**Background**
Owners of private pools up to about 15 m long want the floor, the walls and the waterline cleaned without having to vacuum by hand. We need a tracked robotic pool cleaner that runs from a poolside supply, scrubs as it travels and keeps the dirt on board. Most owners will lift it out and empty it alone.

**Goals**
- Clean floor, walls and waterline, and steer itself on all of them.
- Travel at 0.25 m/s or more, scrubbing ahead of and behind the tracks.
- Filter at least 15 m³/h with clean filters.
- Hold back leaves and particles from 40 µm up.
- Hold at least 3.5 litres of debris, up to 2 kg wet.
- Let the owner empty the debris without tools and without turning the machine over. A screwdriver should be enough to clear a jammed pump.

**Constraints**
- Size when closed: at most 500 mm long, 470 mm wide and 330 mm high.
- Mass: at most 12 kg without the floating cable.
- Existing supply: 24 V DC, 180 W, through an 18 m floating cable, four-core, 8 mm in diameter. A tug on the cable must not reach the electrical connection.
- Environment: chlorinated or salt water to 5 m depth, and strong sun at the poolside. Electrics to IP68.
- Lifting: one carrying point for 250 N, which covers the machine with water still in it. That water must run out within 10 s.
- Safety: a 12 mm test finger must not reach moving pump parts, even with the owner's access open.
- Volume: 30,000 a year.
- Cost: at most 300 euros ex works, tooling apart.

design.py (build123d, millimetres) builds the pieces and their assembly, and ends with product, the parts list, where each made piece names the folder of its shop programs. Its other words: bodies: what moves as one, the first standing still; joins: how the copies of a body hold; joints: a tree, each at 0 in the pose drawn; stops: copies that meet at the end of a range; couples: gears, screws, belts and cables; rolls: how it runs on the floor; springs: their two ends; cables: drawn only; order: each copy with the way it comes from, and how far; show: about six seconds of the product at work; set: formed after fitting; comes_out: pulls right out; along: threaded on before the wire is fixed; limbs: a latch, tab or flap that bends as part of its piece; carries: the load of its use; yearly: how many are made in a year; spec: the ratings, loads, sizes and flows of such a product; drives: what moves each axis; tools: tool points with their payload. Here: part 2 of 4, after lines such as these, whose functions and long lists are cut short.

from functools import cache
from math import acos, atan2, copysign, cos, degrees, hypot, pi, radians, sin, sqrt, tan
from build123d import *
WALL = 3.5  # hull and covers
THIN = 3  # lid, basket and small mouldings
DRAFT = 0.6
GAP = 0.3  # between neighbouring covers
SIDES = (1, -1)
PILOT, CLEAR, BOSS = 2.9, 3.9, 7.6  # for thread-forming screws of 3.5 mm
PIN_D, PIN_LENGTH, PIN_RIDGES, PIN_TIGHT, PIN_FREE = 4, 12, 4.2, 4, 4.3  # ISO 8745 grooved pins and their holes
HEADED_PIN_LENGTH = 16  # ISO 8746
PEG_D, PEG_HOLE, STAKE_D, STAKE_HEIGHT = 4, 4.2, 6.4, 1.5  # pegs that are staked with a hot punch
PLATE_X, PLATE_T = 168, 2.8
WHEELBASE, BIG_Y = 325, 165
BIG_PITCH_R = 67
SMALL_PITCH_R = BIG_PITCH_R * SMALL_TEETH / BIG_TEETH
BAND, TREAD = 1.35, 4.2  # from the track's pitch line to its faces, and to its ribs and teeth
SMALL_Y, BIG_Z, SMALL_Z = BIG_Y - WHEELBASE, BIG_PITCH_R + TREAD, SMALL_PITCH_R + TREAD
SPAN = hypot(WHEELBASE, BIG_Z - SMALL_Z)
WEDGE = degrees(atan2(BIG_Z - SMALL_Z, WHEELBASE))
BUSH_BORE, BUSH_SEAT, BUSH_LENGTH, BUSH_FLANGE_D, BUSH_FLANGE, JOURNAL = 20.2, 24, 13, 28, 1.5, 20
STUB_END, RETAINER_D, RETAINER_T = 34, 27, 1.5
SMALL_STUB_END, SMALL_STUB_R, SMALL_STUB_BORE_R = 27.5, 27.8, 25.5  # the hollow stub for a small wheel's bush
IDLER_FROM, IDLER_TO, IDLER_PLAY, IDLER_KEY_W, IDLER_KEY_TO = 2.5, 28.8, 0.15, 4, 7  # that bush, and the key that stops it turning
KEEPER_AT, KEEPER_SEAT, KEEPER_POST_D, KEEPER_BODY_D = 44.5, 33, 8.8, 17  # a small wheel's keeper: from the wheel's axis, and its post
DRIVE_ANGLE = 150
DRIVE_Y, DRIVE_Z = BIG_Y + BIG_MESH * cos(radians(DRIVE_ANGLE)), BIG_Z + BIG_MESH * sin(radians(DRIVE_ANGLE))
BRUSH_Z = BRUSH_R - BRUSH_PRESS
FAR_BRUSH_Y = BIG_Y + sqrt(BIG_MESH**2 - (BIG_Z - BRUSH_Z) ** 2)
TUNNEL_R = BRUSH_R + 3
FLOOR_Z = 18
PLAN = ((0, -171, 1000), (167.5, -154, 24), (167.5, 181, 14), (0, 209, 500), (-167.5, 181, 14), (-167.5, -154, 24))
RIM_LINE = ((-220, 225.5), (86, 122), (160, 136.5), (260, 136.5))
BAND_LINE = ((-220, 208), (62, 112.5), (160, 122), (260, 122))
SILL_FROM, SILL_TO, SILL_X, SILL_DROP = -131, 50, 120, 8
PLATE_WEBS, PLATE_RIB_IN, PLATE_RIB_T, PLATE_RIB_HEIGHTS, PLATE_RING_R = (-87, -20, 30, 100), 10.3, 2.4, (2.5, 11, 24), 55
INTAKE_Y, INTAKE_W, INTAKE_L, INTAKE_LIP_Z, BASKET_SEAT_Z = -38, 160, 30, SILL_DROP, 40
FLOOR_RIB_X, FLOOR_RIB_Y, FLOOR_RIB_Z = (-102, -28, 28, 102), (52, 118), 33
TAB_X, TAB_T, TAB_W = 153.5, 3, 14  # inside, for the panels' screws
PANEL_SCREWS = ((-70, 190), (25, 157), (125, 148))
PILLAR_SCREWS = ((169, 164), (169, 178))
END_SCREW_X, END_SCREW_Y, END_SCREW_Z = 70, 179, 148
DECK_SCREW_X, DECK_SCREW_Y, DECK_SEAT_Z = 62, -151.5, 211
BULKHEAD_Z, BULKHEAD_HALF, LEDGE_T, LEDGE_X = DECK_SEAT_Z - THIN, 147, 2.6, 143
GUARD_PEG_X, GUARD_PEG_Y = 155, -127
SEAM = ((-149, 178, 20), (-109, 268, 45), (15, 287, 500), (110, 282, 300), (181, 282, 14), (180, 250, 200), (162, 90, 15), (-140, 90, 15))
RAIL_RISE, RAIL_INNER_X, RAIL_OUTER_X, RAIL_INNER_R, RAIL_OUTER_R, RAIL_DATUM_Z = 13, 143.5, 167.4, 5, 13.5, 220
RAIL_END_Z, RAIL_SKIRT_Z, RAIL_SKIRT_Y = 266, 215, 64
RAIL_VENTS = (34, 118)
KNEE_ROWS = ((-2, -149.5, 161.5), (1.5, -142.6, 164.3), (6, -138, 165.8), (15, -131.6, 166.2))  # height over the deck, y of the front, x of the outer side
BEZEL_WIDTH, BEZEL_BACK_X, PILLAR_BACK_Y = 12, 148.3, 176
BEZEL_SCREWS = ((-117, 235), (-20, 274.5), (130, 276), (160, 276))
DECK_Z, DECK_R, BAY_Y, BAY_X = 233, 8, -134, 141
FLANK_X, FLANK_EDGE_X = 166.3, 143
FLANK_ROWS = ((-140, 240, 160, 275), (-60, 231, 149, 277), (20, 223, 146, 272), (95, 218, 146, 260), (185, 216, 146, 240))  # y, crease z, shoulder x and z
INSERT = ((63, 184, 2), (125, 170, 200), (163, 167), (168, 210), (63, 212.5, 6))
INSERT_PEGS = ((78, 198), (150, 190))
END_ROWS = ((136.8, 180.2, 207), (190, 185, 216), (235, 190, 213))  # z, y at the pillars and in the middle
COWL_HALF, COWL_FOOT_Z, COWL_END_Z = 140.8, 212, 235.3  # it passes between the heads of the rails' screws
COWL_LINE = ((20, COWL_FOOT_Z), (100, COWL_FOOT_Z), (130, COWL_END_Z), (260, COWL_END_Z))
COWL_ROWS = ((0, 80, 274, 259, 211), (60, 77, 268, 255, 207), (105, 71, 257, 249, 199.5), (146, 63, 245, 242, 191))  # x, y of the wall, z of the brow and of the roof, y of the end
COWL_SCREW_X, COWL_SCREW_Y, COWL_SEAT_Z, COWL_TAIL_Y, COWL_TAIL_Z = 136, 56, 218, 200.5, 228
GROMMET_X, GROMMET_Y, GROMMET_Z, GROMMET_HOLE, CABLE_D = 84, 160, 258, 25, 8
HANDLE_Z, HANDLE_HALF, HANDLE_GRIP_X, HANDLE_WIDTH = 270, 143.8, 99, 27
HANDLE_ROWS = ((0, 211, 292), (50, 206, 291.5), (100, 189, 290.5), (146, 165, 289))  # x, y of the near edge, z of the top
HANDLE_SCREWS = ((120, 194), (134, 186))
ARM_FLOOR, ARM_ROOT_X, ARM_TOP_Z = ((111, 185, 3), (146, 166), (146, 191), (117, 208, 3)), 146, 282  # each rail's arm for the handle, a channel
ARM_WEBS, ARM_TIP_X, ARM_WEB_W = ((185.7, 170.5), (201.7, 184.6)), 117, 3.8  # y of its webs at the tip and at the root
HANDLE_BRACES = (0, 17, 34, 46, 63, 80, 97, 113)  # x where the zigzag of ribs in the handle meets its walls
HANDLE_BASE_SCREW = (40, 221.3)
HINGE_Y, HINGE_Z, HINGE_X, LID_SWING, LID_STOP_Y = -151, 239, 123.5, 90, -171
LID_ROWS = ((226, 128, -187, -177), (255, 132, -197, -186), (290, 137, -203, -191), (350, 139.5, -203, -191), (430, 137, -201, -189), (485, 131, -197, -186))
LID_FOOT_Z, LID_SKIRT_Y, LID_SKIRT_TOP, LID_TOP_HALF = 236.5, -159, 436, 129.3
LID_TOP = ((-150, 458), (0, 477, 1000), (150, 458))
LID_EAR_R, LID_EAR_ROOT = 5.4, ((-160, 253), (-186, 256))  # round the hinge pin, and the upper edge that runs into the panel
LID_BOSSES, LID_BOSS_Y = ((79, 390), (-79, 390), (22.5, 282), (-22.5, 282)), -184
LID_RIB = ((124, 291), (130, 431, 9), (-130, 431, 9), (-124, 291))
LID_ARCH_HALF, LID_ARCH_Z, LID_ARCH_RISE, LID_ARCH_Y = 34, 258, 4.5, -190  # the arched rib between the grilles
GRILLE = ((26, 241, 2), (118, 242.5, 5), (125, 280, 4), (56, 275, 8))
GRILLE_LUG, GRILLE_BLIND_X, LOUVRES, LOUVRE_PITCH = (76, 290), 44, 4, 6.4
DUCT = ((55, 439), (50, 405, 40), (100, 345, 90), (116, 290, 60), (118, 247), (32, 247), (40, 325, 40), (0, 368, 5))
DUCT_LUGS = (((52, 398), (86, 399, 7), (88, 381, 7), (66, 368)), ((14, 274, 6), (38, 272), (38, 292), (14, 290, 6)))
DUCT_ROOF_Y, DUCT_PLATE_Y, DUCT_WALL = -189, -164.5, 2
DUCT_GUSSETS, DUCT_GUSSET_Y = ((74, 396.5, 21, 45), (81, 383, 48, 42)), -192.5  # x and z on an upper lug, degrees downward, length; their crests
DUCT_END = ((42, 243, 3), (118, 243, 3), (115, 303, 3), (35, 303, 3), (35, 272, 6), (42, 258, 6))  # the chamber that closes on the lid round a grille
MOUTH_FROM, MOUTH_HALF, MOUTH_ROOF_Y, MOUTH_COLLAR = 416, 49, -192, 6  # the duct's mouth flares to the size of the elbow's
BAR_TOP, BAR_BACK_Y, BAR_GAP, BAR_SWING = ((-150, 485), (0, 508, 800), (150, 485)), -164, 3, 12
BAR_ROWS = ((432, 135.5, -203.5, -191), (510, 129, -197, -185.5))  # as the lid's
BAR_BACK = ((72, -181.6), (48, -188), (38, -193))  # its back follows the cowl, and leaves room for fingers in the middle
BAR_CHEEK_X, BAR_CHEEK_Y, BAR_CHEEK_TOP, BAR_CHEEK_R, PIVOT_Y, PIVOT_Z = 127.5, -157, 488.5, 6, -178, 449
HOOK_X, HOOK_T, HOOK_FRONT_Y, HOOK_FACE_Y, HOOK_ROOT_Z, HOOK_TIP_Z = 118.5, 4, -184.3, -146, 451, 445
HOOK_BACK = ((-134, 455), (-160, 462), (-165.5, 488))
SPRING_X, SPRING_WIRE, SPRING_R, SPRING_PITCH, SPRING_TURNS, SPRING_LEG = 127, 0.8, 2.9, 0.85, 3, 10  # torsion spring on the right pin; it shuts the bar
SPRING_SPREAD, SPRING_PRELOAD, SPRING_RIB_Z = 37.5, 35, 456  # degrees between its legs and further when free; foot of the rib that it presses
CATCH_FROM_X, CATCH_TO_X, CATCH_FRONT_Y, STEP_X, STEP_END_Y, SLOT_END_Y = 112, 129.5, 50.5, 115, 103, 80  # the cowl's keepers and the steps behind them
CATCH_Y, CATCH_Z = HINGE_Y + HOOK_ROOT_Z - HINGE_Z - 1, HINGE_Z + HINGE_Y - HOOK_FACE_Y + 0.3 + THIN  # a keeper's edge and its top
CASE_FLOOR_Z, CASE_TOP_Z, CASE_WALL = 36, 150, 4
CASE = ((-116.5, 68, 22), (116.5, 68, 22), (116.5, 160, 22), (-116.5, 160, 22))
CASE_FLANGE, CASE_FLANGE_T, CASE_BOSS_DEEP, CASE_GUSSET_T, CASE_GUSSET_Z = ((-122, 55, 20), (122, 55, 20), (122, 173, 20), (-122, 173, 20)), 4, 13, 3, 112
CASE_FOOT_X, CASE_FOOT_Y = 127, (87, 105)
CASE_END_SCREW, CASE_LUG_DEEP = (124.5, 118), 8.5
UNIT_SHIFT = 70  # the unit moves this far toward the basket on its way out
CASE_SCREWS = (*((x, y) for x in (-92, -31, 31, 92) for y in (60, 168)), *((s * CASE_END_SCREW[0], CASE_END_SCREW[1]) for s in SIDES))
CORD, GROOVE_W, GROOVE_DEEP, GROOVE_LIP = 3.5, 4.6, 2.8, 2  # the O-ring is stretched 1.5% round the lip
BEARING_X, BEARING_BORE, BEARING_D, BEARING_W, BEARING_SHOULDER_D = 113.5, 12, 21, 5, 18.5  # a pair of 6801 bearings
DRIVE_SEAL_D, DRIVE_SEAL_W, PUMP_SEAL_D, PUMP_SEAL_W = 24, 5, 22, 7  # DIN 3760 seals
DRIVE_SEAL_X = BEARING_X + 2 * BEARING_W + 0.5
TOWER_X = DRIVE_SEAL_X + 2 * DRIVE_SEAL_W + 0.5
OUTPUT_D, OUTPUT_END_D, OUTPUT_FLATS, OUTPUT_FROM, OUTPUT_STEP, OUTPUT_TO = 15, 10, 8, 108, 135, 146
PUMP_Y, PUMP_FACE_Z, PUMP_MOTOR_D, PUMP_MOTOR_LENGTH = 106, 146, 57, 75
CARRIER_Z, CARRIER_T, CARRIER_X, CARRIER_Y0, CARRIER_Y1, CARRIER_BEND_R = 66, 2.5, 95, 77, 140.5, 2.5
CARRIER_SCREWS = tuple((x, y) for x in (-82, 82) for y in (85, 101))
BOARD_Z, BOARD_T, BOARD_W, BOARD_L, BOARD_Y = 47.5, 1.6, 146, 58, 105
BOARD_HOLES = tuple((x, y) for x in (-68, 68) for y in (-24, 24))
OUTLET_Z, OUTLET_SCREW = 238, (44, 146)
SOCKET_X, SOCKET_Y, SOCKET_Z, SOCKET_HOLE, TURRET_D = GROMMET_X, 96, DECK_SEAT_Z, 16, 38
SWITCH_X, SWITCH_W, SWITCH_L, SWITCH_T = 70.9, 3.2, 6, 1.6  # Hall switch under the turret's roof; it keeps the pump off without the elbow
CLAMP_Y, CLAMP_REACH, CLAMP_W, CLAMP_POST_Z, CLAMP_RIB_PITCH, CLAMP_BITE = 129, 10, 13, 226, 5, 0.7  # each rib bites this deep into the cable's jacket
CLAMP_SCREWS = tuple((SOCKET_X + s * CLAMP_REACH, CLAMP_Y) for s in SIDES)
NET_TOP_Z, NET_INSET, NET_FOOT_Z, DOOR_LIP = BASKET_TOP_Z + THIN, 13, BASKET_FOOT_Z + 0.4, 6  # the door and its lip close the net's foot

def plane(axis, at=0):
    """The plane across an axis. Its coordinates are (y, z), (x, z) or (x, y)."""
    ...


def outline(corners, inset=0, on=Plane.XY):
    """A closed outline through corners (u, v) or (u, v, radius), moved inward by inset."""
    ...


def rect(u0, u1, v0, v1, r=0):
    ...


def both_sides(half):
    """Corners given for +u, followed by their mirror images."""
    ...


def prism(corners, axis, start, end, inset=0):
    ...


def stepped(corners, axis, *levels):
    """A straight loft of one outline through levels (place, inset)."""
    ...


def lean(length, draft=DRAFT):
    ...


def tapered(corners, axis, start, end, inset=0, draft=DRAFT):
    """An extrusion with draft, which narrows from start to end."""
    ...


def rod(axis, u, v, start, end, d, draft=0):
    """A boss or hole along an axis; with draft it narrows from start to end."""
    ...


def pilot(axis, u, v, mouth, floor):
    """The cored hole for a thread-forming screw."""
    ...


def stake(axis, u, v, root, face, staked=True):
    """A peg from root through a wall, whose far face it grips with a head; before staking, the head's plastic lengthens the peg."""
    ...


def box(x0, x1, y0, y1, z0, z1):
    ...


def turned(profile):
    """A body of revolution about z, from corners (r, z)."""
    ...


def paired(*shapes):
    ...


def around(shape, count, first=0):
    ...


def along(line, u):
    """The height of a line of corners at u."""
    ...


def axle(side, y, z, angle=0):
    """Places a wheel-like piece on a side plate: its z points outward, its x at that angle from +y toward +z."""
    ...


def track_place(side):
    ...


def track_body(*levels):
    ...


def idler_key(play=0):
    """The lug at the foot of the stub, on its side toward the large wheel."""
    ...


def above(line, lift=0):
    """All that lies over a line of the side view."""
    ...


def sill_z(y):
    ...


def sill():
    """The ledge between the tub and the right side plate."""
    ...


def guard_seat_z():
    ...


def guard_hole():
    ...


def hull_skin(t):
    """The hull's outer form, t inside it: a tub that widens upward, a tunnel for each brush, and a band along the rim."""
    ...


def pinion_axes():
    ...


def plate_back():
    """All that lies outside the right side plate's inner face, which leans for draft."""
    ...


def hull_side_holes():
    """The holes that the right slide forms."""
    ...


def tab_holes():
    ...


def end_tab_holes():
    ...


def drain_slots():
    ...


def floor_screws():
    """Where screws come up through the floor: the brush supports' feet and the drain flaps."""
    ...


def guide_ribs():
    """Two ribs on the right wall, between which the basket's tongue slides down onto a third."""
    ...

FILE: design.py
def plate_ribs():
    """What stiffens the right side plate against the track's pull: ribs inside the track's loop, and webs to the tub."""
    half, (low, middle, tall) = PLATE_RIB_T / 2, PLATE_RIB_HEIGHTS
    rib = lambda u0, u1, v0, v1, height: tapered(rect(u0, u1, v0, v1), "z", -1, height)
    ring = lambda r: turned(((r - half, -1), (r + half, -1), (r + half - lean(middle + 1), middle), (r - half + lean(middle + 1), middle)))
    edge = BIG_PITCH_R - PLATE_RIB_IN
    rails = [Rot(0, 0, way * (90 + WEDGE)) * rib(edge - half - more, edge + half + more, way * start, way * end, height)
             for way in SIDES for start, end, height, more in ((0, WHEELBASE - 12, low, 0.1), (41, WHEELBASE - 29, tall, 0))]
    cross = SMALL_PITCH_R + 2 - SPAN
    ties = [rib(cross, cross + PLATE_RIB_T, -29.5, 29.5, tall - 1), rib(SMALL_STUB_R - 1 - SPAN, cross + 1, -half, half, low), rib(cross + 1, KEEPER_AT - SPAN, -half, half, tall - 2)]
    star = [ring(18.2), ring(PLATE_RING_R), *around(rib(18, PLATE_RING_R, -half, half, middle - 0.5), 6, DRIVE_ANGLE - WEDGE)]
    tops = [(y, sill_z(y) - 1.5) for y in PLATE_WEBS]
    webs = [tapered(rect(SILL_X, PLATE_X - 1, y - 0.8, y + 0.8), "z", top, FLOOR_Z + 2, -lean(top - FLOOR_Z)) for y, top in tops]
    return [track_place(1) * shape for shape in rails + ties + star] + webs


def make_hull():
    floor = FLOOR_Z + WALL
    with BuildPart() as side:  # side plate with its sill, stub axles and bush seats
        add(track_place(1) * track_body((-6, TREAD - SILL_DROP), (0, TREAD - SILL_DROP)))
        add(plate_back(), mode=Mode.INTERSECT)
        add((above(BAND_LINE, 2) & box(0, 200, BIG_Y, 260, 0, 200)) - rod("x", BIG_Y, BIG_Z, 150, 200, 2 * PLATE_RING_R + 5), mode=Mode.SUBTRACT)
        add([sill(), *plate_ribs()])
        idler = axle(1, SMALL_Y, SMALL_Z, WEDGE)  # the small wheel's stub with its shoulder and key, and the keeper's post
        shoulder, tip = SMALL_STUB_R + 1.4, SMALL_STUB_R - lean(SMALL_STUB_END)
        add(idler * turned(((0, 0), (shoulder, 0), (shoulder - lean(IDLER_FROM), IDLER_FROM), (SMALL_STUB_R - lean(IDLER_FROM), IDLER_FROM), (tip, SMALL_STUB_END - 0.4), (tip - 0.4, SMALL_STUB_END), (0, SMALL_STUB_END))))
        add([idler * idler_key(), idler * rod("z", KEEPER_AT, 0, 0, KEEPER_SEAT, KEEPER_POST_D, DRAFT)])
        add([idler * rod("z", 0, 0, SMALL_STUB_END, 0, 2 * SMALL_STUB_BORE_R, DRAFT), idler * pilot("z", KEEPER_AT, 0, KEEPER_SEAT, 2)], mode=Mode.SUBTRACT)
        add([rod("x", y, z, PLATE_X, PLATE_X + BUSH_LENGTH, BUSH_SEAT + 5, DRAFT) for y, z in pinion_axes()])
        add(axle(1, BIG_Y, BIG_Z) * turned(((0, 0), (13, 0), (13, 0.8), (JOURNAL / 2 + 0.1, 0.8), (JOURNAL / 2 - 0.2, STUB_END - 0.6), (JOURNAL / 2 - 0.8, STUB_END), (7.6, STUB_END), (7.25, 0.01), (4.1, 0.01), (3.75, STUB_END), (0, STUB_END))))
        add(pilot("x", BIG_Y, BIG_Z, PLATE_X + STUB_END, PLATE_X + 2), mode=Mode.SUBTRACT)
    with BuildPart() as room:  # the inside, less what stands in it
        add([hull_skin(WALL), above(RIM_LINE)])
        tabs = [(y, z, z) for y, z in PANEL_SCREWS] + [(PILLAR_SCREWS[0][0], PILLAR_SCREWS[0][1], PILLAR_SCREWS[1][1])]
        add(paired(*(stepped(rect(TAB_X - TAB_T, TAB_X, y - TAB_W / 2, y + TAB_W / 2), "z", (top - 90, -lean(90 - top + z)), (top + 7, lean(top + 7 - z))) for y, z, top in tabs)), mode=Mode.SUBTRACT)
        add(paired(stepped(rect(END_SCREW_X - TAB_W / 2, END_SCREW_X + TAB_W / 2, END_SCREW_Y - TAB_T, END_SCREW_Y), "z", (END_SCREW_Z - 62, -lean(58)), (END_SCREW_Z + 7, lean(11)))), mode=Mode.SUBTRACT)
        posts = [rod("z", x, y, floor - 1, floor + 10.5, BOSS, DRAFT) for x, y in sum(floor_screws(), [])]
        posts += paired(rod("z", DECK_SCREW_X, DECK_SCREW_Y, 140, BULKHEAD_Z, BOSS + 0.6, DRAFT), *(rod("z", CASE_FOOT_X, y, floor - 1, CASE_FLOOR_Z, BOSS + 0.4, DRAFT) for y in CASE_FOOT_Y))
        posts.append(tapered(intake(), "z", floor - 1, BASKET_SEAT_Z + 4, -WALL - 0.3))
        posts += paired(*(tapered(rect(101, 118, y - 1, y + 1), "z", floor - 1, BASKET_SEAT_Z - 0.1) for y in (INTAKE_Y - 40, INTAKE_Y + 40)))
        posts += [tapered(rect(x - 1.4, x + 1.4, INTAKE_Y + 45, FAR_BRUSH_Y), "z", floor - 1, FLOOR_RIB_Z) for x in FLOOR_RIB_X]
        posts += [tapered(rect(-PLATE_X, PLATE_X, y - 1.4, y + 1.4), "z", floor - 1, FLOOR_RIB_Z) for y in FLOOR_RIB_Y]
        posts += paired(*guide_ribs())
        add(posts, mode=Mode.SUBTRACT)
    with BuildPart() as hull:
        add([hull_skin(0), *paired(side.part)])
        add(tapered(intake(), "z", FLOOR_Z + 1, INTAKE_LIP_Z, -WALL - 0.5))  # lip that brings the suction near the floor
        add(room.part, mode=Mode.SUBTRACT)
        holes = [tapered(intake(), "z", INTAKE_LIP_Z - 1, BASKET_SEAT_Z + 5, -0.4)]
        holes += [pilot("z", x, y, FLOOR_Z, floor + 11) for x, y in sum(floor_screws(), [])]
        holes += paired(*hull_side_holes(), *tab_holes(), pilot("z", DECK_SCREW_X, DECK_SCREW_Y, BULKHEAD_Z, BULKHEAD_Z - 26), guard_hole(),
                        *(pilot("z", CASE_FOOT_X, y, CASE_FLOOR_Z, floor) for y in CASE_FOOT_Y))
        add(holes + end_tab_holes() + drain_slots(), mode=Mode.SUBTRACT)
    return hull.part


def intake():
    return rect(-INTAKE_W / 2, INTAKE_W / 2, INTAKE_Y - INTAKE_L / 2, INTAKE_Y + INTAKE_L / 2, 4)


def make_guard_bar(staked=True):
    """The black bar over the near brush; its pegs are staked under the sills."""
    x, y = GUARD_PEG_X, GUARD_PEG_Y
    back, low = y + 4, sill_z(y + 4) + 0.4
    with BuildPart() as bar:
        add(stepped(both_sides(((0, -137, 900), (163, -132.5, 1), (163, back, 1), (143, back), (122, -129), (0, -133, 900))), "z", (low, 0), (low + 2.2, 0.05), (low + 3, 0.8)))
        add(stepped(both_sides(((0, -136.6, 900), (88, -134.2), (88, -132), (0, -134.4, 900))), "z", (low + 2, 0), (low + 5.5, 0.3)))
        add(paired(rod("z", x, y, low, low - 3, BOSS) - sill(), stake("z", x, y, low, guard_seat_z(), staked)))
    return bar.part


# ---------------------------------------------------------------- upper body


def rail_x(z, inner=False):
    shift = (z - RAIL_DATUM_Z) * tan(radians(DRAFT))
    return RAIL_INNER_X + shift if inner else RAIL_OUTER_X - shift


@cache
def rail_skin(t):
    """The right rail with its pillar, t inside the outer form."""
    leaning = lambda inner, far: prism(((rail_x(60, inner) + (t if inner else -t), 60), (rail_x(320, inner) + (t if inner else -t), 320), (far, 320), (far, 60)), "y", -300, 300)
    with BuildPart() as rail:
        add(prism(SEAM, "x", RAIL_INNER_X - 0.5 + t, 180, t - RAIL_RISE))
        add(leaning(False, 200), mode=Mode.SUBTRACT)
        for k, radius in ((-1, RAIL_OUTER_R), (0, RAIL_INNER_R)):
            fillet(rail.faces().filter_by(GeomType.PLANE).sort_by(Axis.X)[k].edges(), radius - t)
        add(leaning(True, 100), mode=Mode.SUBTRACT)
    return rail.part.solid()


@cache
def deck_skin(t):
    """The rim round the hinge end."""
    with BuildPart() as deck:
        add(stepped(PLAN, "z", (170, t - 0.1), (DECK_Z - t, t + 0.9)))
        fillet(deck.edges().group_by(Axis.Z)[-1], DECK_R - t)
        add(box(-200, 200, -125 + t * 3, 300, 0, 300), mode=Mode.SUBTRACT)
    return deck.part.solid()


def frame_side_holes():
    return [rod("x", y, z, RAIL_INNER_X + WALL + 2, RAIL_INNER_X - 1, CLEAR) for y, z in BEZEL_SCREWS]


def fork_hole():
    return rod("x", HINGE_Y, HINGE_Z, HINGE_X + 7, HINGE_X - 7, PIN_TIGHT)


def lid_stop_edge(lift=0):
    """The sloping underside of the brackets on which the open lid stands."""
    return ((LID_STOP_Y, LID_FOOT_Z - 2.5 + lift), (-157, LID_FOOT_Z - 15 + lift))


def knee_blend(t):
    """The cove where a rail rises out of the deck; its hollow, t inside it, narrows upward."""
    sections = []
    for rise, front, outer in KNEE_ROWS:
        inner, outer = RAIL_INNER_X + 0.6 + t + lean(rise), KNEE_ROWS[0][2] - t / 2 - lean(rise) if t else outer
        sections.append(outline(((inner, front + 0.8 * t, 3 - t / 2), (outer, front + 0.8 * t, 14 - 1.5 * t), (outer, -114), (inner, -114)), on=plane("z", DECK_Z + rise - 0.6 * t)))
    return Solid.make_loft(sections)


def cowl_boss(inset=0):
    return rod("z", COWL_SCREW_X, COWL_SCREW_Y, COWL_SEAT_Z - 1, COWL_SEAT_Z - 14 + inset, BOSS - 2 * inset, DRAFT)


def arm_webs(play=0):
    """The two upright webs of the right rail's arm; they reach through the handle's base and fill its end."""
    plans = [((ARM_TIP_X, tip), (ARM_ROOT_X, root), (ARM_ROOT_X, root + ARM_WEB_W), (ARM_TIP_X, tip + ARM_WEB_W)) for tip, root in ARM_WEBS]
    return [tapered(plan, "z", HANDLE_Z - 1, ARM_TOP_Z, -play) for plan in plans]


def make_frame():
    skirt = ((-150, 100), (-150, RAIL_SKIRT_Z), (RAIL_SKIRT_Y, RAIL_SKIRT_Z), (RAIL_SKIRT_Y + 8, RAIL_END_Z), (260, RAIL_END_Z), (260, 100))
    with BuildPart() as half:
        add([deck_skin(0), rail_skin(0), knee_blend(0)])
        add(box(-200, 0, -300, 300, 0, 400), mode=Mode.SUBTRACT)
        add(deck_skin(WALL), mode=Mode.SUBTRACT)
        add(rail_skin(WALL), mode=Mode.SUBTRACT)
        add(knee_blend(WALL), mode=Mode.SUBTRACT)
        add(prism(rect(-BAY_X, BAY_X, BAY_Y, 0, 8), "z", 200, DECK_Z + 1), mode=Mode.SUBTRACT)
        add(above(RIM_LINE, GAP / 3), mode=Mode.INTERSECT)
        add(prism(SEAM, "x", 152, 200), mode=Mode.SUBTRACT)
        add([prism(skirt, "x", 130, 200) & box(0, 200, -122, 300, 0, 400)], mode=Mode.SUBTRACT)
        add([prism(rect(150.5, 154.5, y - 5, y + 5, 1.5), "z", 285, 310) for y in RAIL_VENTS], mode=Mode.SUBTRACT)
        # upstand along the bay, and the hinge's fork, whose cheeks run on under the lid as its stop
        add(tapered(rect(-1, 112, BAY_Y - 2.4, BAY_Y - 0.2), "z", DECK_Z - 1, DECK_Z + 5))
        ear = ((HINGE_Y - 4.7, DECK_Z - 3.5), (HINGE_Y + 5.5, DECK_Z - 2), (HINGE_Y + 4.4, HINGE_Z + 4.5, 4.2), (HINGE_Y - 4.4, HINGE_Z + 4.5, 4.2))
        add([prism(ear, "x", HINGE_X + s * 1.9, HINGE_X + s * 6) for s in SIDES])
        stop = prism((*lid_stop_edge(), (-155.6, LID_FOOT_Z - 15), (-155.6, DECK_Z - 3), (-154, LID_FOOT_Z - 0.4), (LID_STOP_Y, LID_FOOT_Z + 0.1)), "x", 100, 140)
        add([stop & tapered(rect(HINGE_X + s * 1.95, HINGE_X + s * 5.95, -180, -140), "z", LID_FOOT_Z - 15, LID_FOOT_Z + 1) for s in SIDES])
        # well for the screw into the hull, and lugs for the cowl and the handle
        add(rod("z", DECK_SCREW_X, DECK_SCREW_Y, DECK_Z - 1, DECK_SEAT_Z, 13.6, DRAFT))
        add(rod("z", DECK_SCREW_X, DECK_SCREW_Y, DECK_Z + 1, DECK_SEAT_Z + WALL, 9.2, DRAFT), mode=Mode.SUBTRACT)
        add([tapered(rect(COWL_SCREW_X - 5.5, RAIL_INNER_X + 1.5, COWL_SCREW_Y - 6, COWL_SCREW_Y + 5, 1), "z", RAIL_SKIRT_Z, COWL_SEAT_Z), cowl_boss()])
        add([tapered(ARM_FLOOR, "z", RAIL_END_Z, HANDLE_Z), *arm_webs()])
        add([rod("z", DECK_SCREW_X, DECK_SCREW_Y, DECK_SEAT_Z - 1, DECK_Z, CLEAR), pilot("z", COWL_SCREW_X, COWL_SCREW_Y, COWL_SEAT_Z, COWL_SEAT_Z - 11.5), fork_hole(), *frame_side_holes(),
             *(rod("z", x, y, RAIL_END_Z - 1, HANDLE_Z + 1, CLEAR) for x, y in HANDLE_SCREWS)], mode=Mode.SUBTRACT)
        add(box(-200, 0, -300, 300, 0, 400), mode=Mode.SUBTRACT)
    with BuildPart() as frame:
        add(half.part)
        mirror(about=Plane.YZ)
    return frame.part


def window(inset, start=175, end=135):
    """The opening in the bezel, drawn toward the inside with draft."""
    return tapered(SEAM, "x", start, end, inset - lean(175 - FLANK_X), draft=1)


def ledge(start, end):
    """The shelf along the right side on which the bulkhead lies, drawn from x = start to end."""
    top = BULKHEAD_Z + lean(start - BULKHEAD_HALF)
    return tapered(rect(-200, 250, top - LEDGE_T, top), "x", start, end)


def make_right_bezel():
    back = TAB_X + 0.1
    with BuildPart() as bezel:
        add(rail_skin(0))
        add(rail_skin(THIN) - [window(BEZEL_WIDTH - THIN), ledge(RAIL_OUTER_X, LEDGE_X)], mode=Mode.SUBTRACT)
        add(prism(SEAM, "x", BEZEL_BACK_X, 200, GAP) + box(back, 200, 150, 250, 100, RAIL_END_Z - GAP), mode=Mode.INTERSECT)
        add([window(BEZEL_WIDTH), box(100, back, -200, 250, 0, 205), box(100, back, PILLAR_BACK_Y, 250, 0, 300)], mode=Mode.SUBTRACT)
        seats = [(y, z, rail_x(z, True) + WALL + 0.05) for y, z in BEZEL_SCREWS] + [(y, z, TAB_X) for y, z in PILLAR_SCREWS]
        add([rod("x", y, z, rail_x(z) - 1.5, x, BOSS, DRAFT) for y, z, x in seats])
        add([pilot("x", y, z, x, rail_x(z) - 2.2) for y, z, x in seats], mode=Mode.SUBTRACT)
        add(above(RIM_LINE, GAP), mode=Mode.INTERSECT)
    return bezel.part


def make_left_bezel():
    with BuildPart() as bezel:
        add(make_right_bezel())
        mirror(about=Plane.YZ, mode=Mode.REPLACE)
    return bezel.part


@cache
def flank_skin(t):
    """The blue flank: flat up to a crease, then a shoulder that leans in under the rail."""
    sections = [outline(((100, 90), (FLANK_X, 90), (FLANK_X, crease, 8), (x, z, 25), (100, z + 22)), t, plane("y", y)) for y, crease, x, z in FLANK_ROWS]
    return Solid.make_loft(sections)


def flank_body(t):
    """The flank with the recess for its insert."""
    return flank_skin(t) - tapered(INSERT, "x", FLANK_X + 1, FLANK_X - THIN - t, -GAP - t, 2)


def make_right_panel():
    with BuildPart() as panel:
        add(flank_body(0))
        add(flank_body(THIN), mode=Mode.SUBTRACT)
        add(window(BEZEL_WIDTH + GAP), mode=Mode.INTERSECT)
        add(above(RIM_LINE, GAP), mode=Mode.INTERSECT)
        add([box(0, FLANK_EDGE_X, -200, 250, 0, 400), box(0, BEZEL_BACK_X, -200, 95, 0, 400)], mode=Mode.SUBTRACT)
        add(ledge(FLANK_X, LEDGE_X) & flank_body(THIN / 3) & window(BEZEL_WIDTH + GAP + 0.1))
        way = DRIVE_Y - UNIT_SHIFT  # a notch in the ledge lets the motor unit's shaft pass
        add(tapered(rect(way - 8, way + 8, BULKHEAD_Z - 5, BULKHEAD_Z + 2), "x", LEDGE_X - 1, OUTPUT_TO + 0.5), mode=Mode.SUBTRACT)
        add([rod("x", y, z, FLANK_X - 1.5, TAB_X, BOSS, DRAFT) for y, z in PANEL_SCREWS])
        add([pilot("x", y, z, TAB_X, FLANK_X - 2) for y, z in PANEL_SCREWS], mode=Mode.SUBTRACT)
        add([rod("x", y, z, FLANK_X, FLANK_X - 9, PEG_HOLE) for y, z in INSERT_PEGS], mode=Mode.SUBTRACT)
    return panel.part


def make_left_panel():
    with BuildPart() as panel:
        add(make_right_panel())
        mirror(about=Plane.YZ, mode=Mode.REPLACE)
    return panel.part


def make_right_insert(staked=True):
    with BuildPart() as insert:
        add(stepped(INSERT, "x", (FLANK_X - THIN, 0), (FLANK_X - 0.5, 0.05), (FLANK_X, 0.5)))
        add(window(BEZEL_WIDTH + GAP), mode=Mode.INTERSECT)
        add([stake("x", y, z, FLANK_X - 1, FLANK_X - 2 * THIN, staked) for y, z in INSERT_PEGS])
    return insert.part


def make_left_insert(staked=True):
    with BuildPart() as insert:
        add(make_right_insert(staked))
        mirror(about=Plane.YZ, mode=Mode.REPLACE)
    return insert.part


def end_plan(y, middle, front=120):
    return both_sides(((170, front), (170, y - 3), (0, middle, 700)))


@cache
def end_skin(t):
    return Solid.make_loft([outline(end_plan(y, middle), t, plane("z", z)) for z, y, middle in END_ROWS])


def make_end_panel():
    """Closes the handle end between the pillars."""
    with BuildPart() as panel:
        add(end_skin(0))
        add(end_skin(WALL) - (tapered(rect(-200, 200, BULKHEAD_Z - LEDGE_T - 0.5, BULKHEAD_Z + 0.15), "y", 216, PILLAR_BACK_Y + GAP) - end_skin(WALL + 10)), mode=Mode.SUBTRACT)  # leaves a ledge for the bulkhead
        add(box(-TAB_X + 0.2, TAB_X - 0.2, 160, 250, END_ROWS[0][0] + 0.1, END_ROWS[-1][0] - 0.1), mode=Mode.INTERSECT)
        foot = END_ROWS[0][0] + 0.1  # a lip covers the hull's rim, which bows further out
        add((tapered(rect(-100, 100, foot, foot + 2.6), "y", 186, 210) & prism(PLAN, "z", foot - 1, foot + 4, 2)) - end_skin(WALL / 2))
        add(paired(rod("y", END_SCREW_X, END_SCREW_Z, END_SCREW_Y + 13, END_SCREW_Y, BOSS, DRAFT)))
        add(paired(pilot("y", END_SCREW_X, END_SCREW_Z, END_SCREW_Y, END_SCREW_Y + 11)), mode=Mode.SUBTRACT)
        add(rod("y", 0, COWL_TAIL_Z, COWL_TAIL_Y + 2, COWL_TAIL_Y, BOSS + 3, DRAFT))  # sunk seat for the screw into the cowl's tail
        add([rod("y", 0, COWL_TAIL_Z, COWL_TAIL_Y - 1, 230, CLEAR), rod("y", 0, COWL_TAIL_Z, 230, COWL_TAIL_Y + WALL, BOSS)], mode=Mode.SUBTRACT)
    return panel.part


@cache
def cowl_skin(t):
    """A wall toward the basket, a brow, and a roof that falls to the handle end; with the grommet's pad, and a keeper and a step for each end of the latch bar."""
    rows = [*((-x, *rest) for x, *rest in COWL_ROWS[:0:-1]), *COWL_ROWS]
    sections = [outline(((wall - 1.5, 190), (wall, brow - 24, 6), (wall + 13, brow, 7), (116, brow, 6), (124, roof + (brow - roof) * 0.35, 6), (end - 9, roof - 12 + (259 - roof) * 0.4 + 1, 14), (end, 232, 8), (end + 1, 190)), t, plane("x", x))
                for x, wall, brow, roof, end in rows]
    pad = stepped(rect(54, 112, 140, 184, 6), "z", (225, t - 3), (GROMMET_Z - t, t + 0.5))
    keepers = paired(tapered(rect(CATCH_FROM_X, CATCH_TO_X, CATCH_FRONT_Y, SLOT_END_Y + 5, 4), "z", COWL_FOOT_Z - 10, CATCH_Z - t, t))
    steps = paired(tapered(rect(STEP_X, 170, 40, STEP_END_Y, 2), "z", 290, CATCH_Z - t, -t - 0.6, 1))
    return (Solid.make_loft(sections) + pad + keepers - steps).solid()


def cowl_notch():
    """Where the pump's outlet comes through."""
    return tapered(rect(-48.5, 48.5, 30, 95, 9), "z", 290, 200)


def tail_pilot():
    return pilot("y", 0, COWL_TAIL_Z, COWL_TAIL_Y + 0.1, COWL_TAIL_Y - 10.5)


def cowl_lug():
    """Lies on the rim's lug beside the right keeper, whose pull it takes."""
    return tapered(rect(CATCH_TO_X - 2.5, COWL_HALF - 0.2, CATCH_FRONT_Y + 0.5, 69, 1), "z", COWL_SEAT_Z, COWL_SEAT_Z + THIN)


def make_top_cowl():
    with BuildPart() as cowl:
        add(cowl_skin(0))
        add(cowl_skin(THIN), mode=Mode.SUBTRACT)
        add(above(COWL_LINE) & box(-COWL_HALF, COWL_HALF, 0, 300, 200, 300), mode=Mode.INTERSECT)
        add(cowl_notch(), mode=Mode.SUBTRACT)
        add(paired(cowl_lug() - cowl_skin(THIN / 2)))
        slot = tapered(rect(HOOK_X - 1.2, HOOK_X + HOOK_T + 1.2, CATCH_Y, SLOT_END_Y, 0.6), "z", CATCH_Z + 0.1, CATCH_Z - THIN - 0.5)
        add(paired(slot, rod("z", COWL_SCREW_X, COWL_SCREW_Y, COWL_SEAT_Z, COWL_SEAT_Z + THIN, CLEAR)), mode=Mode.SUBTRACT)
        roof = COWL_ROWS[0][3]  # a lug under the tail takes a screw from the end panel
        add(tapered(rect(-6, 6, COWL_TAIL_Y - THIN, COWL_TAIL_Y), "z", roof, COWL_TAIL_Z - 5, -lean(roof - COWL_TAIL_Z - 5)) & cowl_skin(THIN / 3))
        add(rod("y", 0, COWL_TAIL_Z, COWL_TAIL_Y - 1, COWL_TAIL_Y - 12, BOSS, DRAFT))
        add([rod("z", GROMMET_X, GROMMET_Y, 250, 270, GROMMET_HOLE), tail_pilot()], mode=Mode.SUBTRACT)
    return cowl.part


def handle_loft(t, rise):
    rows = [*((-x, *rest) for x, *rest in HANDLE_ROWS[:0:-1]), *HANDLE_ROWS]
    sections = []
    for x, y, top in rows:
        width = HANDLE_WIDTH * (1 + (x / 400) ** 2)
        corners = ((y - 1, HANDLE_Z - 12), (y + width + 1, HANDLE_Z - 12), (y + width - 0.5, top + rise, 7), (y + 10, top + rise + 0.5, 10), (y + 2, top + rise - 5, 4))
        sections.append(outline(corners, t - rise / 4, plane("x", x)))
    return Solid.make_loft(sections)


@cache
def handle_skin(t):
    """The bow, with its grip standing proud in the middle."""
    return (handle_loft(t, 0) + (handle_loft(t, 3) & stepped(rect(-HANDLE_GRIP_X, HANDLE_GRIP_X, 100, 300), "z", (250, t - 8), (300, t + 4)))).solid()


def handle_screws():
    return both_sides((*HANDLE_SCREWS, HANDLE_BASE_SCREW))


def handle_braces():
    """Ribs that cross the channel from wall to wall, so that it doesn't twist."""
    spots = [(x, along([row[:2] for row in HANDLE_ROWS], x) + 1 + (HANDLE_WIDTH + 1) * (k % 2)) for k, x in enumerate(HANDLE_BRACES)]
    plans = [((x0 - 1.2, y0), (x0 + 1.2, y0), (x1 + 1.2, y1), (x1 - 1.2, y1)) for (x0, y0), (x1, y1) in zip(spots, spots[1:])]
    return paired(*(tapered(plan, "z", HANDLE_Z + 25, HANDLE_Z + THIN + 0.5, -0.15) for plan in plans))


def make_handle():
    with BuildPart() as handle:
        add(handle_skin(0))
        add(handle_skin(WALL) - handle_braces(), mode=Mode.SUBTRACT)
        add(box(-HANDLE_HALF, HANDLE_HALF, 100, 300, HANDLE_Z + THIN, 320), mode=Mode.INTERSECT)
        for x, y in handle_screws():
            top = along([row[::2] for row in HANDLE_ROWS], abs(x)) + 3 * (abs(x) < HANDLE_GRIP_X)
            add(rod("z", x, y, top - 1.6, HANDLE_Z + THIN, BOSS, DRAFT))
            add(pilot("z", x, y, HANDLE_Z + THIN, top - 2.8), mode=Mode.SUBTRACT)
    return handle.part


def make_handle_base():
    with BuildPart() as base:
        add(handle_skin(0))
        add(box(-HANDLE_HALF, HANDLE_HALF, 100, 300, HANDLE_Z, HANDLE_Z + THIN), mode=Mode.INTERSECT)
        add([rod("z", x, y, HANDLE_Z - 1, HANDLE_Z + 4, CLEAR) for x, y in handle_screws()] + paired(*arm_webs(GAP)), mode=Mode.SUBTRACT)
    return base.part


# ---------------------------------------------------------------- lid


def lid_section(half, middle, side, t, z):
    crown = 2 * middle - side + (side - middle) * 0.42
    return outline(((half + 0.7, -140), (-half - 0.7, -140), (-half, side, 5), (0, crown, 0.52 * half**2 / (side - middle) * 0.85), (half, side, 5)), t, plane("z", z))


@cache
def lid_skin(t):
    """The crowned panel with its skirts; t is negative outside it."""
    return Solid.make_loft([lid_section(half, middle, side, t, z) for z, half, middle, side in LID_ROWS])


@cache
def lid_body(t):
    """The same, closed by the end wall at the hinge."""
    foot = LID_FOOT_Z + t
    return (lid_skin(t) & prism(((-220, foot + lean(60)), (-130, foot - lean(30)), (-130, 520), (-220, 520)), "x", -200, 200)).solid()


def under(line, drop=0):
    """All that lies below an arch of the front view."""
    return prism(((line[0][0], 200), *((x, z - drop, *r) for x, z, *r in line), (line[-1][0], 200)), "y", -230, -130)


def lid_ear_hole():
    return rod("x", HINGE_Y, HINGE_Z, HINGE_X + 3, HINGE_X - 3, PIN_FREE)


def pivot_ear_hole():
    return rod("x", PIVOT_Y, PIVOT_Z, HOOK_X + HOOK_T, LID_TOP_HALF, PIN_FREE)


def pivot_ear():
    """Carries the latch bar's right pin, between its hook and its cheek."""
    x = HOOK_X + HOOK_T + GAP
    side_view = ((-194, PIVOT_Z - 9), (PIVOT_Y + 5.5, PIVOT_Z - 5.5, 5), (PIVOT_Y + 5.5, PIVOT_Z + 5.5, 5), (-194, PIVOT_Z + 9))
    return prism(side_view, "x", x - 1, x + 5) & tapered(rect(x - 0.15, x + 3.75, 430, 470), "y", -194, -170)


def lid_arch():
    half, r = LID_ARCH_HALF, (LID_ARCH_HALF**2 + LID_ARCH_RISE**2) / (2 * LID_ARCH_RISE)
    z = LID_ARCH_Z + LID_ARCH_RISE - r
    ring = rod("y", 0, z, -204, LID_ARCH_Y, 2 * r + 1.8, DRAFT) - rod("y", 0, z, LID_ARCH_Y, -204, 2 * r - 1.2, DRAFT)
    return ring & tapered(rect(-half, half, LID_ARCH_Z - 5, LID_ARCH_Z + 10), "y", -204, LID_ARCH_Y)

def make_lid():
    with BuildPart() as inner:  # what stands inside the panel
        add(tapered(LID_RIB, "y", -204, -175, -1.1))
        add(tapered(LID_RIB, "y", -174, -204, 0.4), mode=Mode.SUBTRACT)
        add([box(-120, 120, -210, -170, 280, 300), box(-58, 58, MOUTH_ROOF_Y + 0.4, -170, 420, 440), box(-7, 7, -210, -170, 420, 440)], mode=Mode.SUBTRACT)
        add(paired(*(Solid.make_loft([outline(rect(x - w, x, z - h, z + h), on=plane("y", y)) for y, w, h in ((-204, 16, 1), (-177, 0.8, 0.6))], ruled=True) for x, z in ((128.2, 386), (124.2, 296)))))
        add(paired(Solid.make_loft([outline(rect(63 - h, 63 + h, 431 - w, 431), on=plane("y", y)) for y, w, h in ((-204, 12, 1), (-180, 0.8, 0.6))], ruled=True)))
        for x, z in LID_BOSSES:
            add(rod("y", x, z, -204, LID_BOSS_Y, BOSS + 0.6, DRAFT))
            fin = Solid.make_loft([outline(rect(-h, h, -w, -2), on=plane("y", y)) for y, w, h in ((-204, 12, 0.9), (LID_BOSS_Y - 2, 4.2, 0.6))], ruled=True)
            add([Pos(x, 0, z) * Rot(0, a, 0) * fin for a in (0, 120, 240)])
        add([*paired(rod("y", *GRILLE_LUG, -204, -189, BOSS, DRAFT), pivot_ear()), lid_arch()])
    with BuildPart() as lid:
        add(lid_body(0))
        add(lid_body(THIN) - inner.part, mode=Mode.SUBTRACT)
        add(under(LID_TOP), mode=Mode.INTERSECT)
        add([box(-200, 200, LID_SKIRT_Y, -100, 200, 520), *paired(box(LID_TOP_HALF, 200, -230, -100, LID_SKIRT_TOP, 520))], mode=Mode.SUBTRACT)
        r = LID_EAR_R
        ear = ((-186, LID_FOOT_Z + 1), (LID_SKIRT_Y - 2, LID_FOOT_Z + 1), (HINGE_Y - 3.4, HINGE_Z - r, 4), (HINGE_Y + r, HINGE_Z - r, r - 0.1), (HINGE_Y + r, HINGE_Z + 3, r), *LID_EAR_ROOT)
        add(paired(prism(ear, "x", HINGE_X - 3, HINGE_X + 3) & tapered(rect(HINGE_X - 1.95, HINGE_X + 1.95, 220, 260), "y", -186, -140) & (lid_body(1) + box(0, 200, -170, -130, 220, 260))))
        add(paired(prism(GRILLE, "y", -220, -172, -0.2), lid_ear_hole(), pilot("y", *GRILLE_LUG, -189, -197.2), pivot_ear_hole()), mode=Mode.SUBTRACT)
        add([pilot("y", x, z, LID_BOSS_Y, LID_BOSS_Y - 13) for x, z in LID_BOSSES], mode=Mode.SUBTRACT)
        add(box(-3, 3, -220, -190, 465, 490), mode=Mode.SUBTRACT)  # centring notch
    return lid.part


def grille_lug():
    """The lug over the grille's upper bar, for its screw."""
    x, z = GRILLE_LUG
    bar = lambda u: (u, along(GRILLE[:1:-1], u) - 2.9)
    return (bar(x - 14), bar(x + 14), (x + 8, z + 10, 7), (x - 8, z + 10, 7))


def grille_pocket(t):
    """Cores out the blind corner from behind."""
    return tapered(GRILLE, "y", -172, -210, 2.4 - t) & tapered(rect(0, GRILLE_BLIND_X - 2 + t, 200, 300), "y", -172, -210) & lid_skin(1.8 - t)


def make_right_grille():
    x, z = GRILLE_LUG
    with BuildPart() as grille:
        add(lid_skin(-0.8))
        add(lid_skin(7), mode=Mode.SUBTRACT)
        add(tapered(GRILLE, "y", -172, -210), mode=Mode.INTERSECT)
        mouth = stepped(GRILLE, "y", (-210, 2.6), (-172, 3.6))
        low = GRILLE[0][1] + 4.6
        louvres = [Solid.make_loft([outline(((0, low + k * LOUVRE_PITCH + rise - h), (140, low + k * LOUVRE_PITCH * 1.2 + rise - h), (140, low + k * LOUVRE_PITCH * 1.2 + rise + h), (0, low + k * LOUVRE_PITCH + rise + h)), on=plane("y", y))
                                    for y, h, rise in ((-212, 0.5, 0), (-170, 1.4, 0))], ruled=True) for k in range(1, LOUVRES)]
        add([mouth - louvres - box(0, GRILLE_BLIND_X, -220, -160, 200, 300), grille_pocket(0)], mode=Mode.SUBTRACT)
        add(tapered(grille_lug(), "y", -186.5, -189))
        add(tapered((*grille_lug()[:2], *((u, v + 2.85) for u, v in grille_lug()[1::-1])), "y", -187, -196))
        add(rod("y", x, z, -195, -180, CLEAR), mode=Mode.SUBTRACT)
    return grille.part


def make_left_grille():
    with BuildPart() as grille:
        add(make_right_grille())
        mirror(about=Plane.YZ, mode=Mode.REPLACE)
    return grille.part


def duct_plan():
    """The forked channel; it runs on past its mouth and its two ends."""
    return both_sides(((DUCT[0][0] + 1.5, DUCT[0][1] + 10), *DUCT[1:4], *((x, z - 10) for x, z in DUCT[4:6]), *DUCT[6:]))


def duct_mouth(t):
    """The flare of the roof toward the mouth, t inside its outer face."""
    section = lambda z, y: outline(both_sides(((MOUTH_HALF - 1 - t, DUCT_ROOF_Y + 3.5 + t / 2), (MOUTH_HALF - 4 - t, y + t))), on=plane("z", z))
    return Solid.make_loft([section(MOUTH_FROM - 8, DUCT_ROOF_Y + 0.5), section(DUCT[0][1] + 2, MOUTH_ROOF_Y - 0.2)], ruled=True)


@cache
def duct_skin(t):
    """The channel, and the two chambers at its ends, which have the lid for their roof."""
    channel = stepped(duct_plan(), "y", (DUCT_PLATE_Y + 1 + t, t), (DUCT_ROOF_Y + 4 + 0.4 * t, t + 0.6), (DUCT_ROOF_Y + t, 4 + 0.6 * t))
    channel &= box(-200, 200, -230, -130, DUCT_END[2][1] - 1 - 1.5 * t, 500)
    return channel + [duct_mouth(t), *paired(tapered(DUCT_END, "y", DUCT_PLATE_Y + 2 + t, -205 - t, t))]


def duct_room():
    """The room under the lid and behind its grilles, on which the chambers' walls close."""
    return lid_skin(THIN + 0.25) - [grille - lid_skin(7.2) for grille in paired(tapered(GRILLE, "y", -172, -210, -0.6))]


def duct_gusset(x, z, angle, length):
    """A rib that runs from an upper lug over the duct's roof."""
    rows = ((LID_BOSS_Y + 1, 0, length, 0.9), (DUCT_ROOF_Y, 8, length - 0.2, 0.8), (DUCT_GUSSET_Y, 13, 22, 0.7))
    return Pos(x, 0, z) * Rot(0, -angle, 0) * Solid.make_loft([outline(rect(-end, -start, -h, h), on=plane("y", y)) for y, start, end, h in rows], ruled=True)


def make_duct():
    vane = tapered(rect(-1, 1, 385, 434), "y", MOUTH_ROOF_Y, DUCT_PLATE_Y - 6)  # splits the jet
    with BuildPart() as duct:
        add(duct_skin(0))
        half, mouth = DUCT[0][0] + 1.4, DUCT[0][1]
        collar = prism(both_sides(((half + 0.4, DUCT_PLATE_Y + 1), (half, MOUTH_ROOF_Y - 1, 14))), "z", mouth - 10, mouth + 1)
        add(collar & tapered(rect(-80, 80, mouth - MOUTH_COLLAR, mouth + 2), "y", DUCT_PLATE_Y + 1, -200))
        for lug, wall in zip(DUCT_LUGS, (duct_plan(), DUCT_END)):  # each with a pad that runs down the wall
            add(paired(prism(lug, "y", LID_BOSS_Y, LID_BOSS_Y + THIN), tapered(lug, "y", LID_BOSS_Y, DUCT_PLATE_Y) & tapered(wall, "y", LID_BOSS_Y, DUCT_PLATE_Y, -0.3)))
        add(paired(*(duct_gusset(*gusset) for gusset in DUCT_GUSSETS)))
        add(duct_skin(DUCT_WALL) - vane, mode=Mode.SUBTRACT)
        add(box(-200, 200, -230, DUCT_PLATE_Y, 200, DUCT[0][1]), mode=Mode.INTERSECT)
        add(duct_room(), mode=Mode.INTERSECT)
        add([rod("y", x, z, -190, -175, CLEAR) for x, z in LID_BOSSES], mode=Mode.SUBTRACT)
    return duct.part


def plate_scoop(t):
    """The ramp from the elbow's floor up to the plate, t outside its wetted face."""
    floor = HINGE_Y + HINGE_Z - OUTLET_Z - THIN + 0.5
    side_view = ((DUCT_PLATE_Y - 1 + t, MOUTH_FROM), (DUCT_PLATE_Y + t, MOUTH_FROM), (floor + t, DUCT[0][1]), (floor + t, DUCT[0][1] + 1), (DUCT_PLATE_Y - 1 + t, DUCT[0][1] + 1))
    return prism(side_view, "x", -60, 60) & tapered(rect(-MOUTH_HALF, MOUTH_HALF, 400, 450), "y", DUCT_PLATE_Y - 2, -145, -t, 2)


def make_duct_plate():
    """The duct's floor. Its skirt shuts on the net frame's flange, and a ramp leads the jet in from the pump's outlet."""
    back, pillar_top = DUCT_PLATE_Y + THIN, LID_BOSS_Y + THIN
    mouth, skirt = DUCT[0][1], rect(-115, 115, 291, 414, 8)
    with BuildPart() as plate:
        add(tapered(both_sides(((120, DUCT_END[0][1] - 0.3, 0.8), (120, 420, 10), (62, 420), (58, mouth, 2))), "y", back, DUCT_PLATE_Y))
        add(plate_scoop(THIN) & prism(((DUCT_PLATE_Y, 400), (-140, 400), (-140, mouth - 0.3), (back, mouth), (DUCT_PLATE_Y, mouth - 0.1)), "x", -60, 60))
        add(plate_scoop(0), mode=Mode.SUBTRACT)
        add(tapered(skirt, "y", back, HINGE_Y + HINGE_Z - NET_TOP_Z, -1.1) - tapered(skirt, "y", HINGE_Y + HINGE_Z - NET_TOP_Z + 1, back - 1, 0.75))
        add([rod("y", x, z, DUCT_PLATE_Y, pillar_top, 13, DRAFT) for x, z in LID_BOSSES])
        add([rod("y", x, z, back + 1, pillar_top + THIN, 9, DRAFT) for x, z in LID_BOSSES], mode=Mode.SUBTRACT)
        add([rod("y", x, z, -190, -170, CLEAR) for x, z in LID_BOSSES], mode=Mode.SUBTRACT)
    return plate.part


@cache
def bar_skin(t):
    sections = [lid_section(half, middle, side, t, z) for z, half, middle, side in BAR_ROWS]
    return (Solid.make_loft(sections, ruled=True) & under(BAR_TOP, t)).solid()


def bar_hole():
    return rod("x", PIVOT_Y, PIVOT_Z, HOOK_X - 0.5, HOOK_X + HEADED_PIN_LENGTH + 0.5, PIN_TIGHT)


def bar_lid_room():
    """Where the lid's top lies between the cheeks; and under them, all but the heels that stop the bar on the lid's skirts."""
    half, foot = LID_TOP_HALF + 1, LID_SKIRT_TOP
    heel = prism(((-130, foot), (PIVOT_Y + 2, foot), (PIVOT_Y - 24, foot + 26 * tan(radians(BAR_SWING + 3))), (PIVOT_Y - 24, 400), (-130, 400)), "x", -200, 200)
    return (under(LID_TOP, -BAR_GAP) & tapered(rect(-half, half, -240, -182), "z", foot - 20, 480)) + heel


def bar_back_room():
    return tapered(both_sides(((200, -130), (200, BAR_CHEEK_Y - 0.8), (BAR_CHEEK_X + 0.4, BAR_CHEEK_Y - 0.8), (BAR_CHEEK_X - 0.4, BAR_BACK_Y - 0.8), *BAR_BACK)), "z", 520, LID_SKIRT_TOP - 20)


def bar_cheek_corners():
    """What the rounding takes off the right cheek's lower and upper corner."""
    y, r = BAR_CHEEK_Y + 0.4, BAR_CHEEK_R
    cheek = prism(rect(-240, y, LID_SKIRT_TOP - 0.3, BAR_CHEEK_TOP, r), "x", 100, 160)
    return [tapered(rect(BAR_CHEEK_X - 1.5, 150, y - r, y + 1), "z", z, z + way * 2 * r, 0, -DRAFT) - cheek for z, way in ((LID_SKIRT_TOP + r, -1), (BAR_CHEEK_TOP - r, 1))]


def bar_hook():
    """The right hub and its hook. The hook's face lies square to a line through the pin, so that a pull on the lid doesn't open it; its ramp lets the lid click shut."""
    front, tip, nose = HOOK_FRONT_Y, HOOK_TIP_Z, HOOK_BACK[0][0]
    heel = PIVOT_Z + 16  # below it, the hub's edge stops the open bar on the lid
    side_view = ((front - 3, HOOK_BACK[-1][1]), (front - 4.5, heel), (front, heel), (front + 0.4, PIVOT_Z - 10, 5), (PIVOT_Y + 8, PIVOT_Z - 10, 5), (PIVOT_Y + 14, HOOK_ROOT_Z, 2), (HOOK_FACE_Y - 0.08, HOOK_ROOT_Z), (HOOK_FACE_Y, tip),
                 (HOOK_FACE_Y + 1.5, tip), (nose - 0.1, HOOK_ROOT_Z + 0.5), *HOOK_BACK)
    return prism(side_view, "x", HOOK_X - 1, HOOK_X + HOOK_T + 1) & tapered(rect(HOOK_X, HOOK_X + HOOK_T, -200, -120), "z", PIVOT_Z + 40, PIVOT_Z - 12, -lean(40))


def make_latch_bar():
    face = PIVOT_Y + SPRING_R + SPRING_WIRE / 2  # a rib ties each hook to its cheek; the spring's leg lies on it
    rib = tapered(rect(HOOK_X + 1, 140, face, face + 1.9), "z", 495, SPRING_RIB_Z, -lean(495 - SPRING_RIB_Z - 3)) & bar_skin(THIN / 2)
    with BuildPart() as bar:
        add(bar_skin(0))
        add(bar_skin(THIN), mode=Mode.SUBTRACT)
        add(bar_lid_room(), mode=Mode.SUBTRACT)
        add([bar_back_room(), *paired(*bar_cheek_corners())], mode=Mode.SUBTRACT)
        add(paired(bar_hook(), rib))
        add(paired(bar_hole()), mode=Mode.SUBTRACT)
    return bar.part


def spring_legs():
    """Root and tip of the latch spring's leg on the lid, and of that on the bar. Its coils lie round z."""
    turns = SPRING_TURNS + (180 - SPRING_SPREAD) / 360
    lid = [Vector(-SPRING_R, reach).rotate(Axis.Z, SPRING_SPREAD) for reach in (0, SPRING_LEG)]
    return lid, [Vector(SPRING_R, reach, SPRING_PITCH * turns) for reach in (0, SPRING_LEG)]


def make_latch_spring():
    half, length = SPRING_WIRE / 2 + 0.03, spring_legs()[1][0].Z
    with BuildPart() as spring:
        add(turned(rect(SPRING_R - half, SPRING_R + half, -half, length + half)))
        add([Solid.make_cylinder(SPRING_WIRE / 2, SPRING_LEG, Plane(root, z_dir=tip - root)) for root, tip in spring_legs()])
    return spring.part


# ---------------------------------------------------------------- motor unit and pump


@cache
def case_skin(t):
    """The motor case's tub, hollowed behind to clear the far brush's tunnel."""
    reach, roof = TUNNEL_R + WALL + 1.2, BRUSH_Z + TUNNEL_R + WALL + 1.2
    tunnel = prism(((260, 0), (FAR_BRUSH_Y - reach - 1, 0), (FAR_BRUSH_Y - reach + 0.6, roof, reach - 1), (260, roof)), "x", -200, 200, -t)
    return (tapered(CASE, "z", CASE_TOP_Z + t, CASE_FLOOR_Z + t, t) - tunnel).solid()


def drive_bore(stock=0):
    """The right drive's seats for its two bearings and two seals; they are moulded with stock and then bored."""
    x0, x1, x2, bearing, seal = BEARING_X, DRIVE_SEAL_X, TOWER_X, BEARING_D / 2, DRIVE_SEAL_D / 2
    steps = ((0, x0 - 2.5), (BEARING_SHOULDER_D / 2, x0 - 2.5), (BEARING_SHOULDER_D / 2, x0), (bearing - 1.5 * stock, x0), (bearing - stock, x1 - 0.4 - stock), (bearing + 0.4, x1),
             (seal - 1.5 * stock, x1), (seal - stock, x2 - 0.5 - stock), (seal + 0.5, x2), (0, x2))
    return Pos(0, DRIVE_Y, DRIVE_Z) * Rot(0, 90, 0) * turned(steps)


def case_foot_holes():
    return paired(*(rod("z", CASE_FOOT_X, y, CASE_FLOOR_Z - 1, CASE_FLOOR_Z + 5, CLEAR) for y in CASE_FOOT_Y))


def case_gusset(x, y):
    """Ties a screw boss on a long side to the wall, from the flange down."""
    wall, way = (CASE[0][1], 1) if y < PUMP_Y else (CASE[2][1], -1)
    side_view = ((y + way * 2, CASE_TOP_Z - 1), (wall + way * 2, CASE_TOP_Z - 1), (wall + way * 2, CASE_GUSSET_Z), (y + way * 2, CASE_TOP_Z - CASE_BOSS_DEEP + 0.5))
    return prism(side_view, "x", x - CASE_GUSSET_T, x + CASE_GUSSET_T) & tapered(rect(x - CASE_GUSSET_T / 2, x + CASE_GUSSET_T / 2, 0, 200), "z", CASE_TOP_Z, CASE_GUSSET_Z - 1)


def make_motor_case(stock=0):
    floor, seat, groove_out = CASE_FLOOR_Z + CASE_WALL, CASE_TOP_Z - GROOVE_DEEP, GROOVE_LIP - GROOVE_W
    posts = [(x, BOARD_Y + y, BOARD_Z, 2.3) for x, y in BOARD_HOLES] + [(x, y, CARRIER_Z, PILOT) for x, y in CARRIER_SCREWS]
    with BuildPart() as case:
        add(case_skin(0))
        add([tapered(CASE_FLANGE, "z", CASE_TOP_Z, CASE_TOP_Z - CASE_FLANGE_T), tapered(CASE, "z", CASE_TOP_Z - 1, seat - 3.2, groove_out - 2)])
        side_screws = [(x, y) for x, y in CASE_SCREWS if y != CASE_END_SCREW[1]]
        add([rod("z", x, y, CASE_TOP_Z, CASE_TOP_Z - CASE_BOSS_DEEP, BOSS + 1.4, DRAFT) for x, y in side_screws] + [case_gusset(x, y) for x, y in side_screws])
        x, y = CASE_END_SCREW  # a lug on each end, with a through hole
        add(paired(tapered(rect(y - BOSS / 2, y + BOSS / 2, CASE_TOP_Z - CASE_LUG_DEEP, CASE_TOP_Z + 1, 1.5), "x", x - 11, x + 4.5, -lean(11)) & box(0, 200, 0, 200, 0, CASE_TOP_Z)))
        add(paired(rod("x", DRIVE_Y, DRIVE_Z, 108, TOWER_X, DRIVE_SEAL_D + 6.6, DRAFT), prism(rect(110, CASE_FOOT_X + 6, CASE_FOOT_Y[0] - 6, CASE_FOOT_Y[1] + 6, 4), "z", CASE_FLOOR_Z, CASE_FLOOR_Z + 3)))
        add(case_skin(CASE_WALL), mode=Mode.SUBTRACT)
        add(tapered(CASE, "z", CASE_TOP_Z + 1, seat, groove_out - lean(GROOVE_DEEP)) - tapered(CASE, "z", seat - 1, CASE_TOP_Z + 2, GROOVE_LIP), mode=Mode.SUBTRACT)  # the O-ring's groove
        add([rod("z", x, y, floor - 1, top, BOSS + 0.4, DRAFT) for x, y, top, _ in posts])
        add([rod("z", x, y, top, floor - 1, d, DRAFT) for x, y, top, d in posts], mode=Mode.SUBTRACT)
        add([*paired(drive_bore(stock)), *case_foot_holes(), *(pilot("z", x, y, CASE_TOP_Z, CASE_TOP_Z - 11) for x, y in CASE_SCREWS)], mode=Mode.SUBTRACT)
    return case.part


def turret_hollow():
    return rod("z", SOCKET_X, SOCKET_Y, CASE_TOP_Z, SOCKET_Z - CASE_WALL, TURRET_D - 2 * THIN, DRAFT)


def switch_pocket():
    """Holds the elbow's switch under the turret's roof, beside the socket's nut."""
    x, y, roof = SWITCH_X, SOCKET_Y, SOCKET_Z - CASE_WALL
    return tapered(rect(x - SWITCH_W / 2, x + SWITCH_W / 2, y - SWITCH_L / 2, y + SWITCH_L / 2), "z", roof - 1, roof + SWITCH_T)


def clamp_post_hollows():
    return [rod("z", x, y, CASE_TOP_Z, CLAMP_POST_Z - 15, 6.4, DRAFT) for x, y in CLAMP_SCREWS]
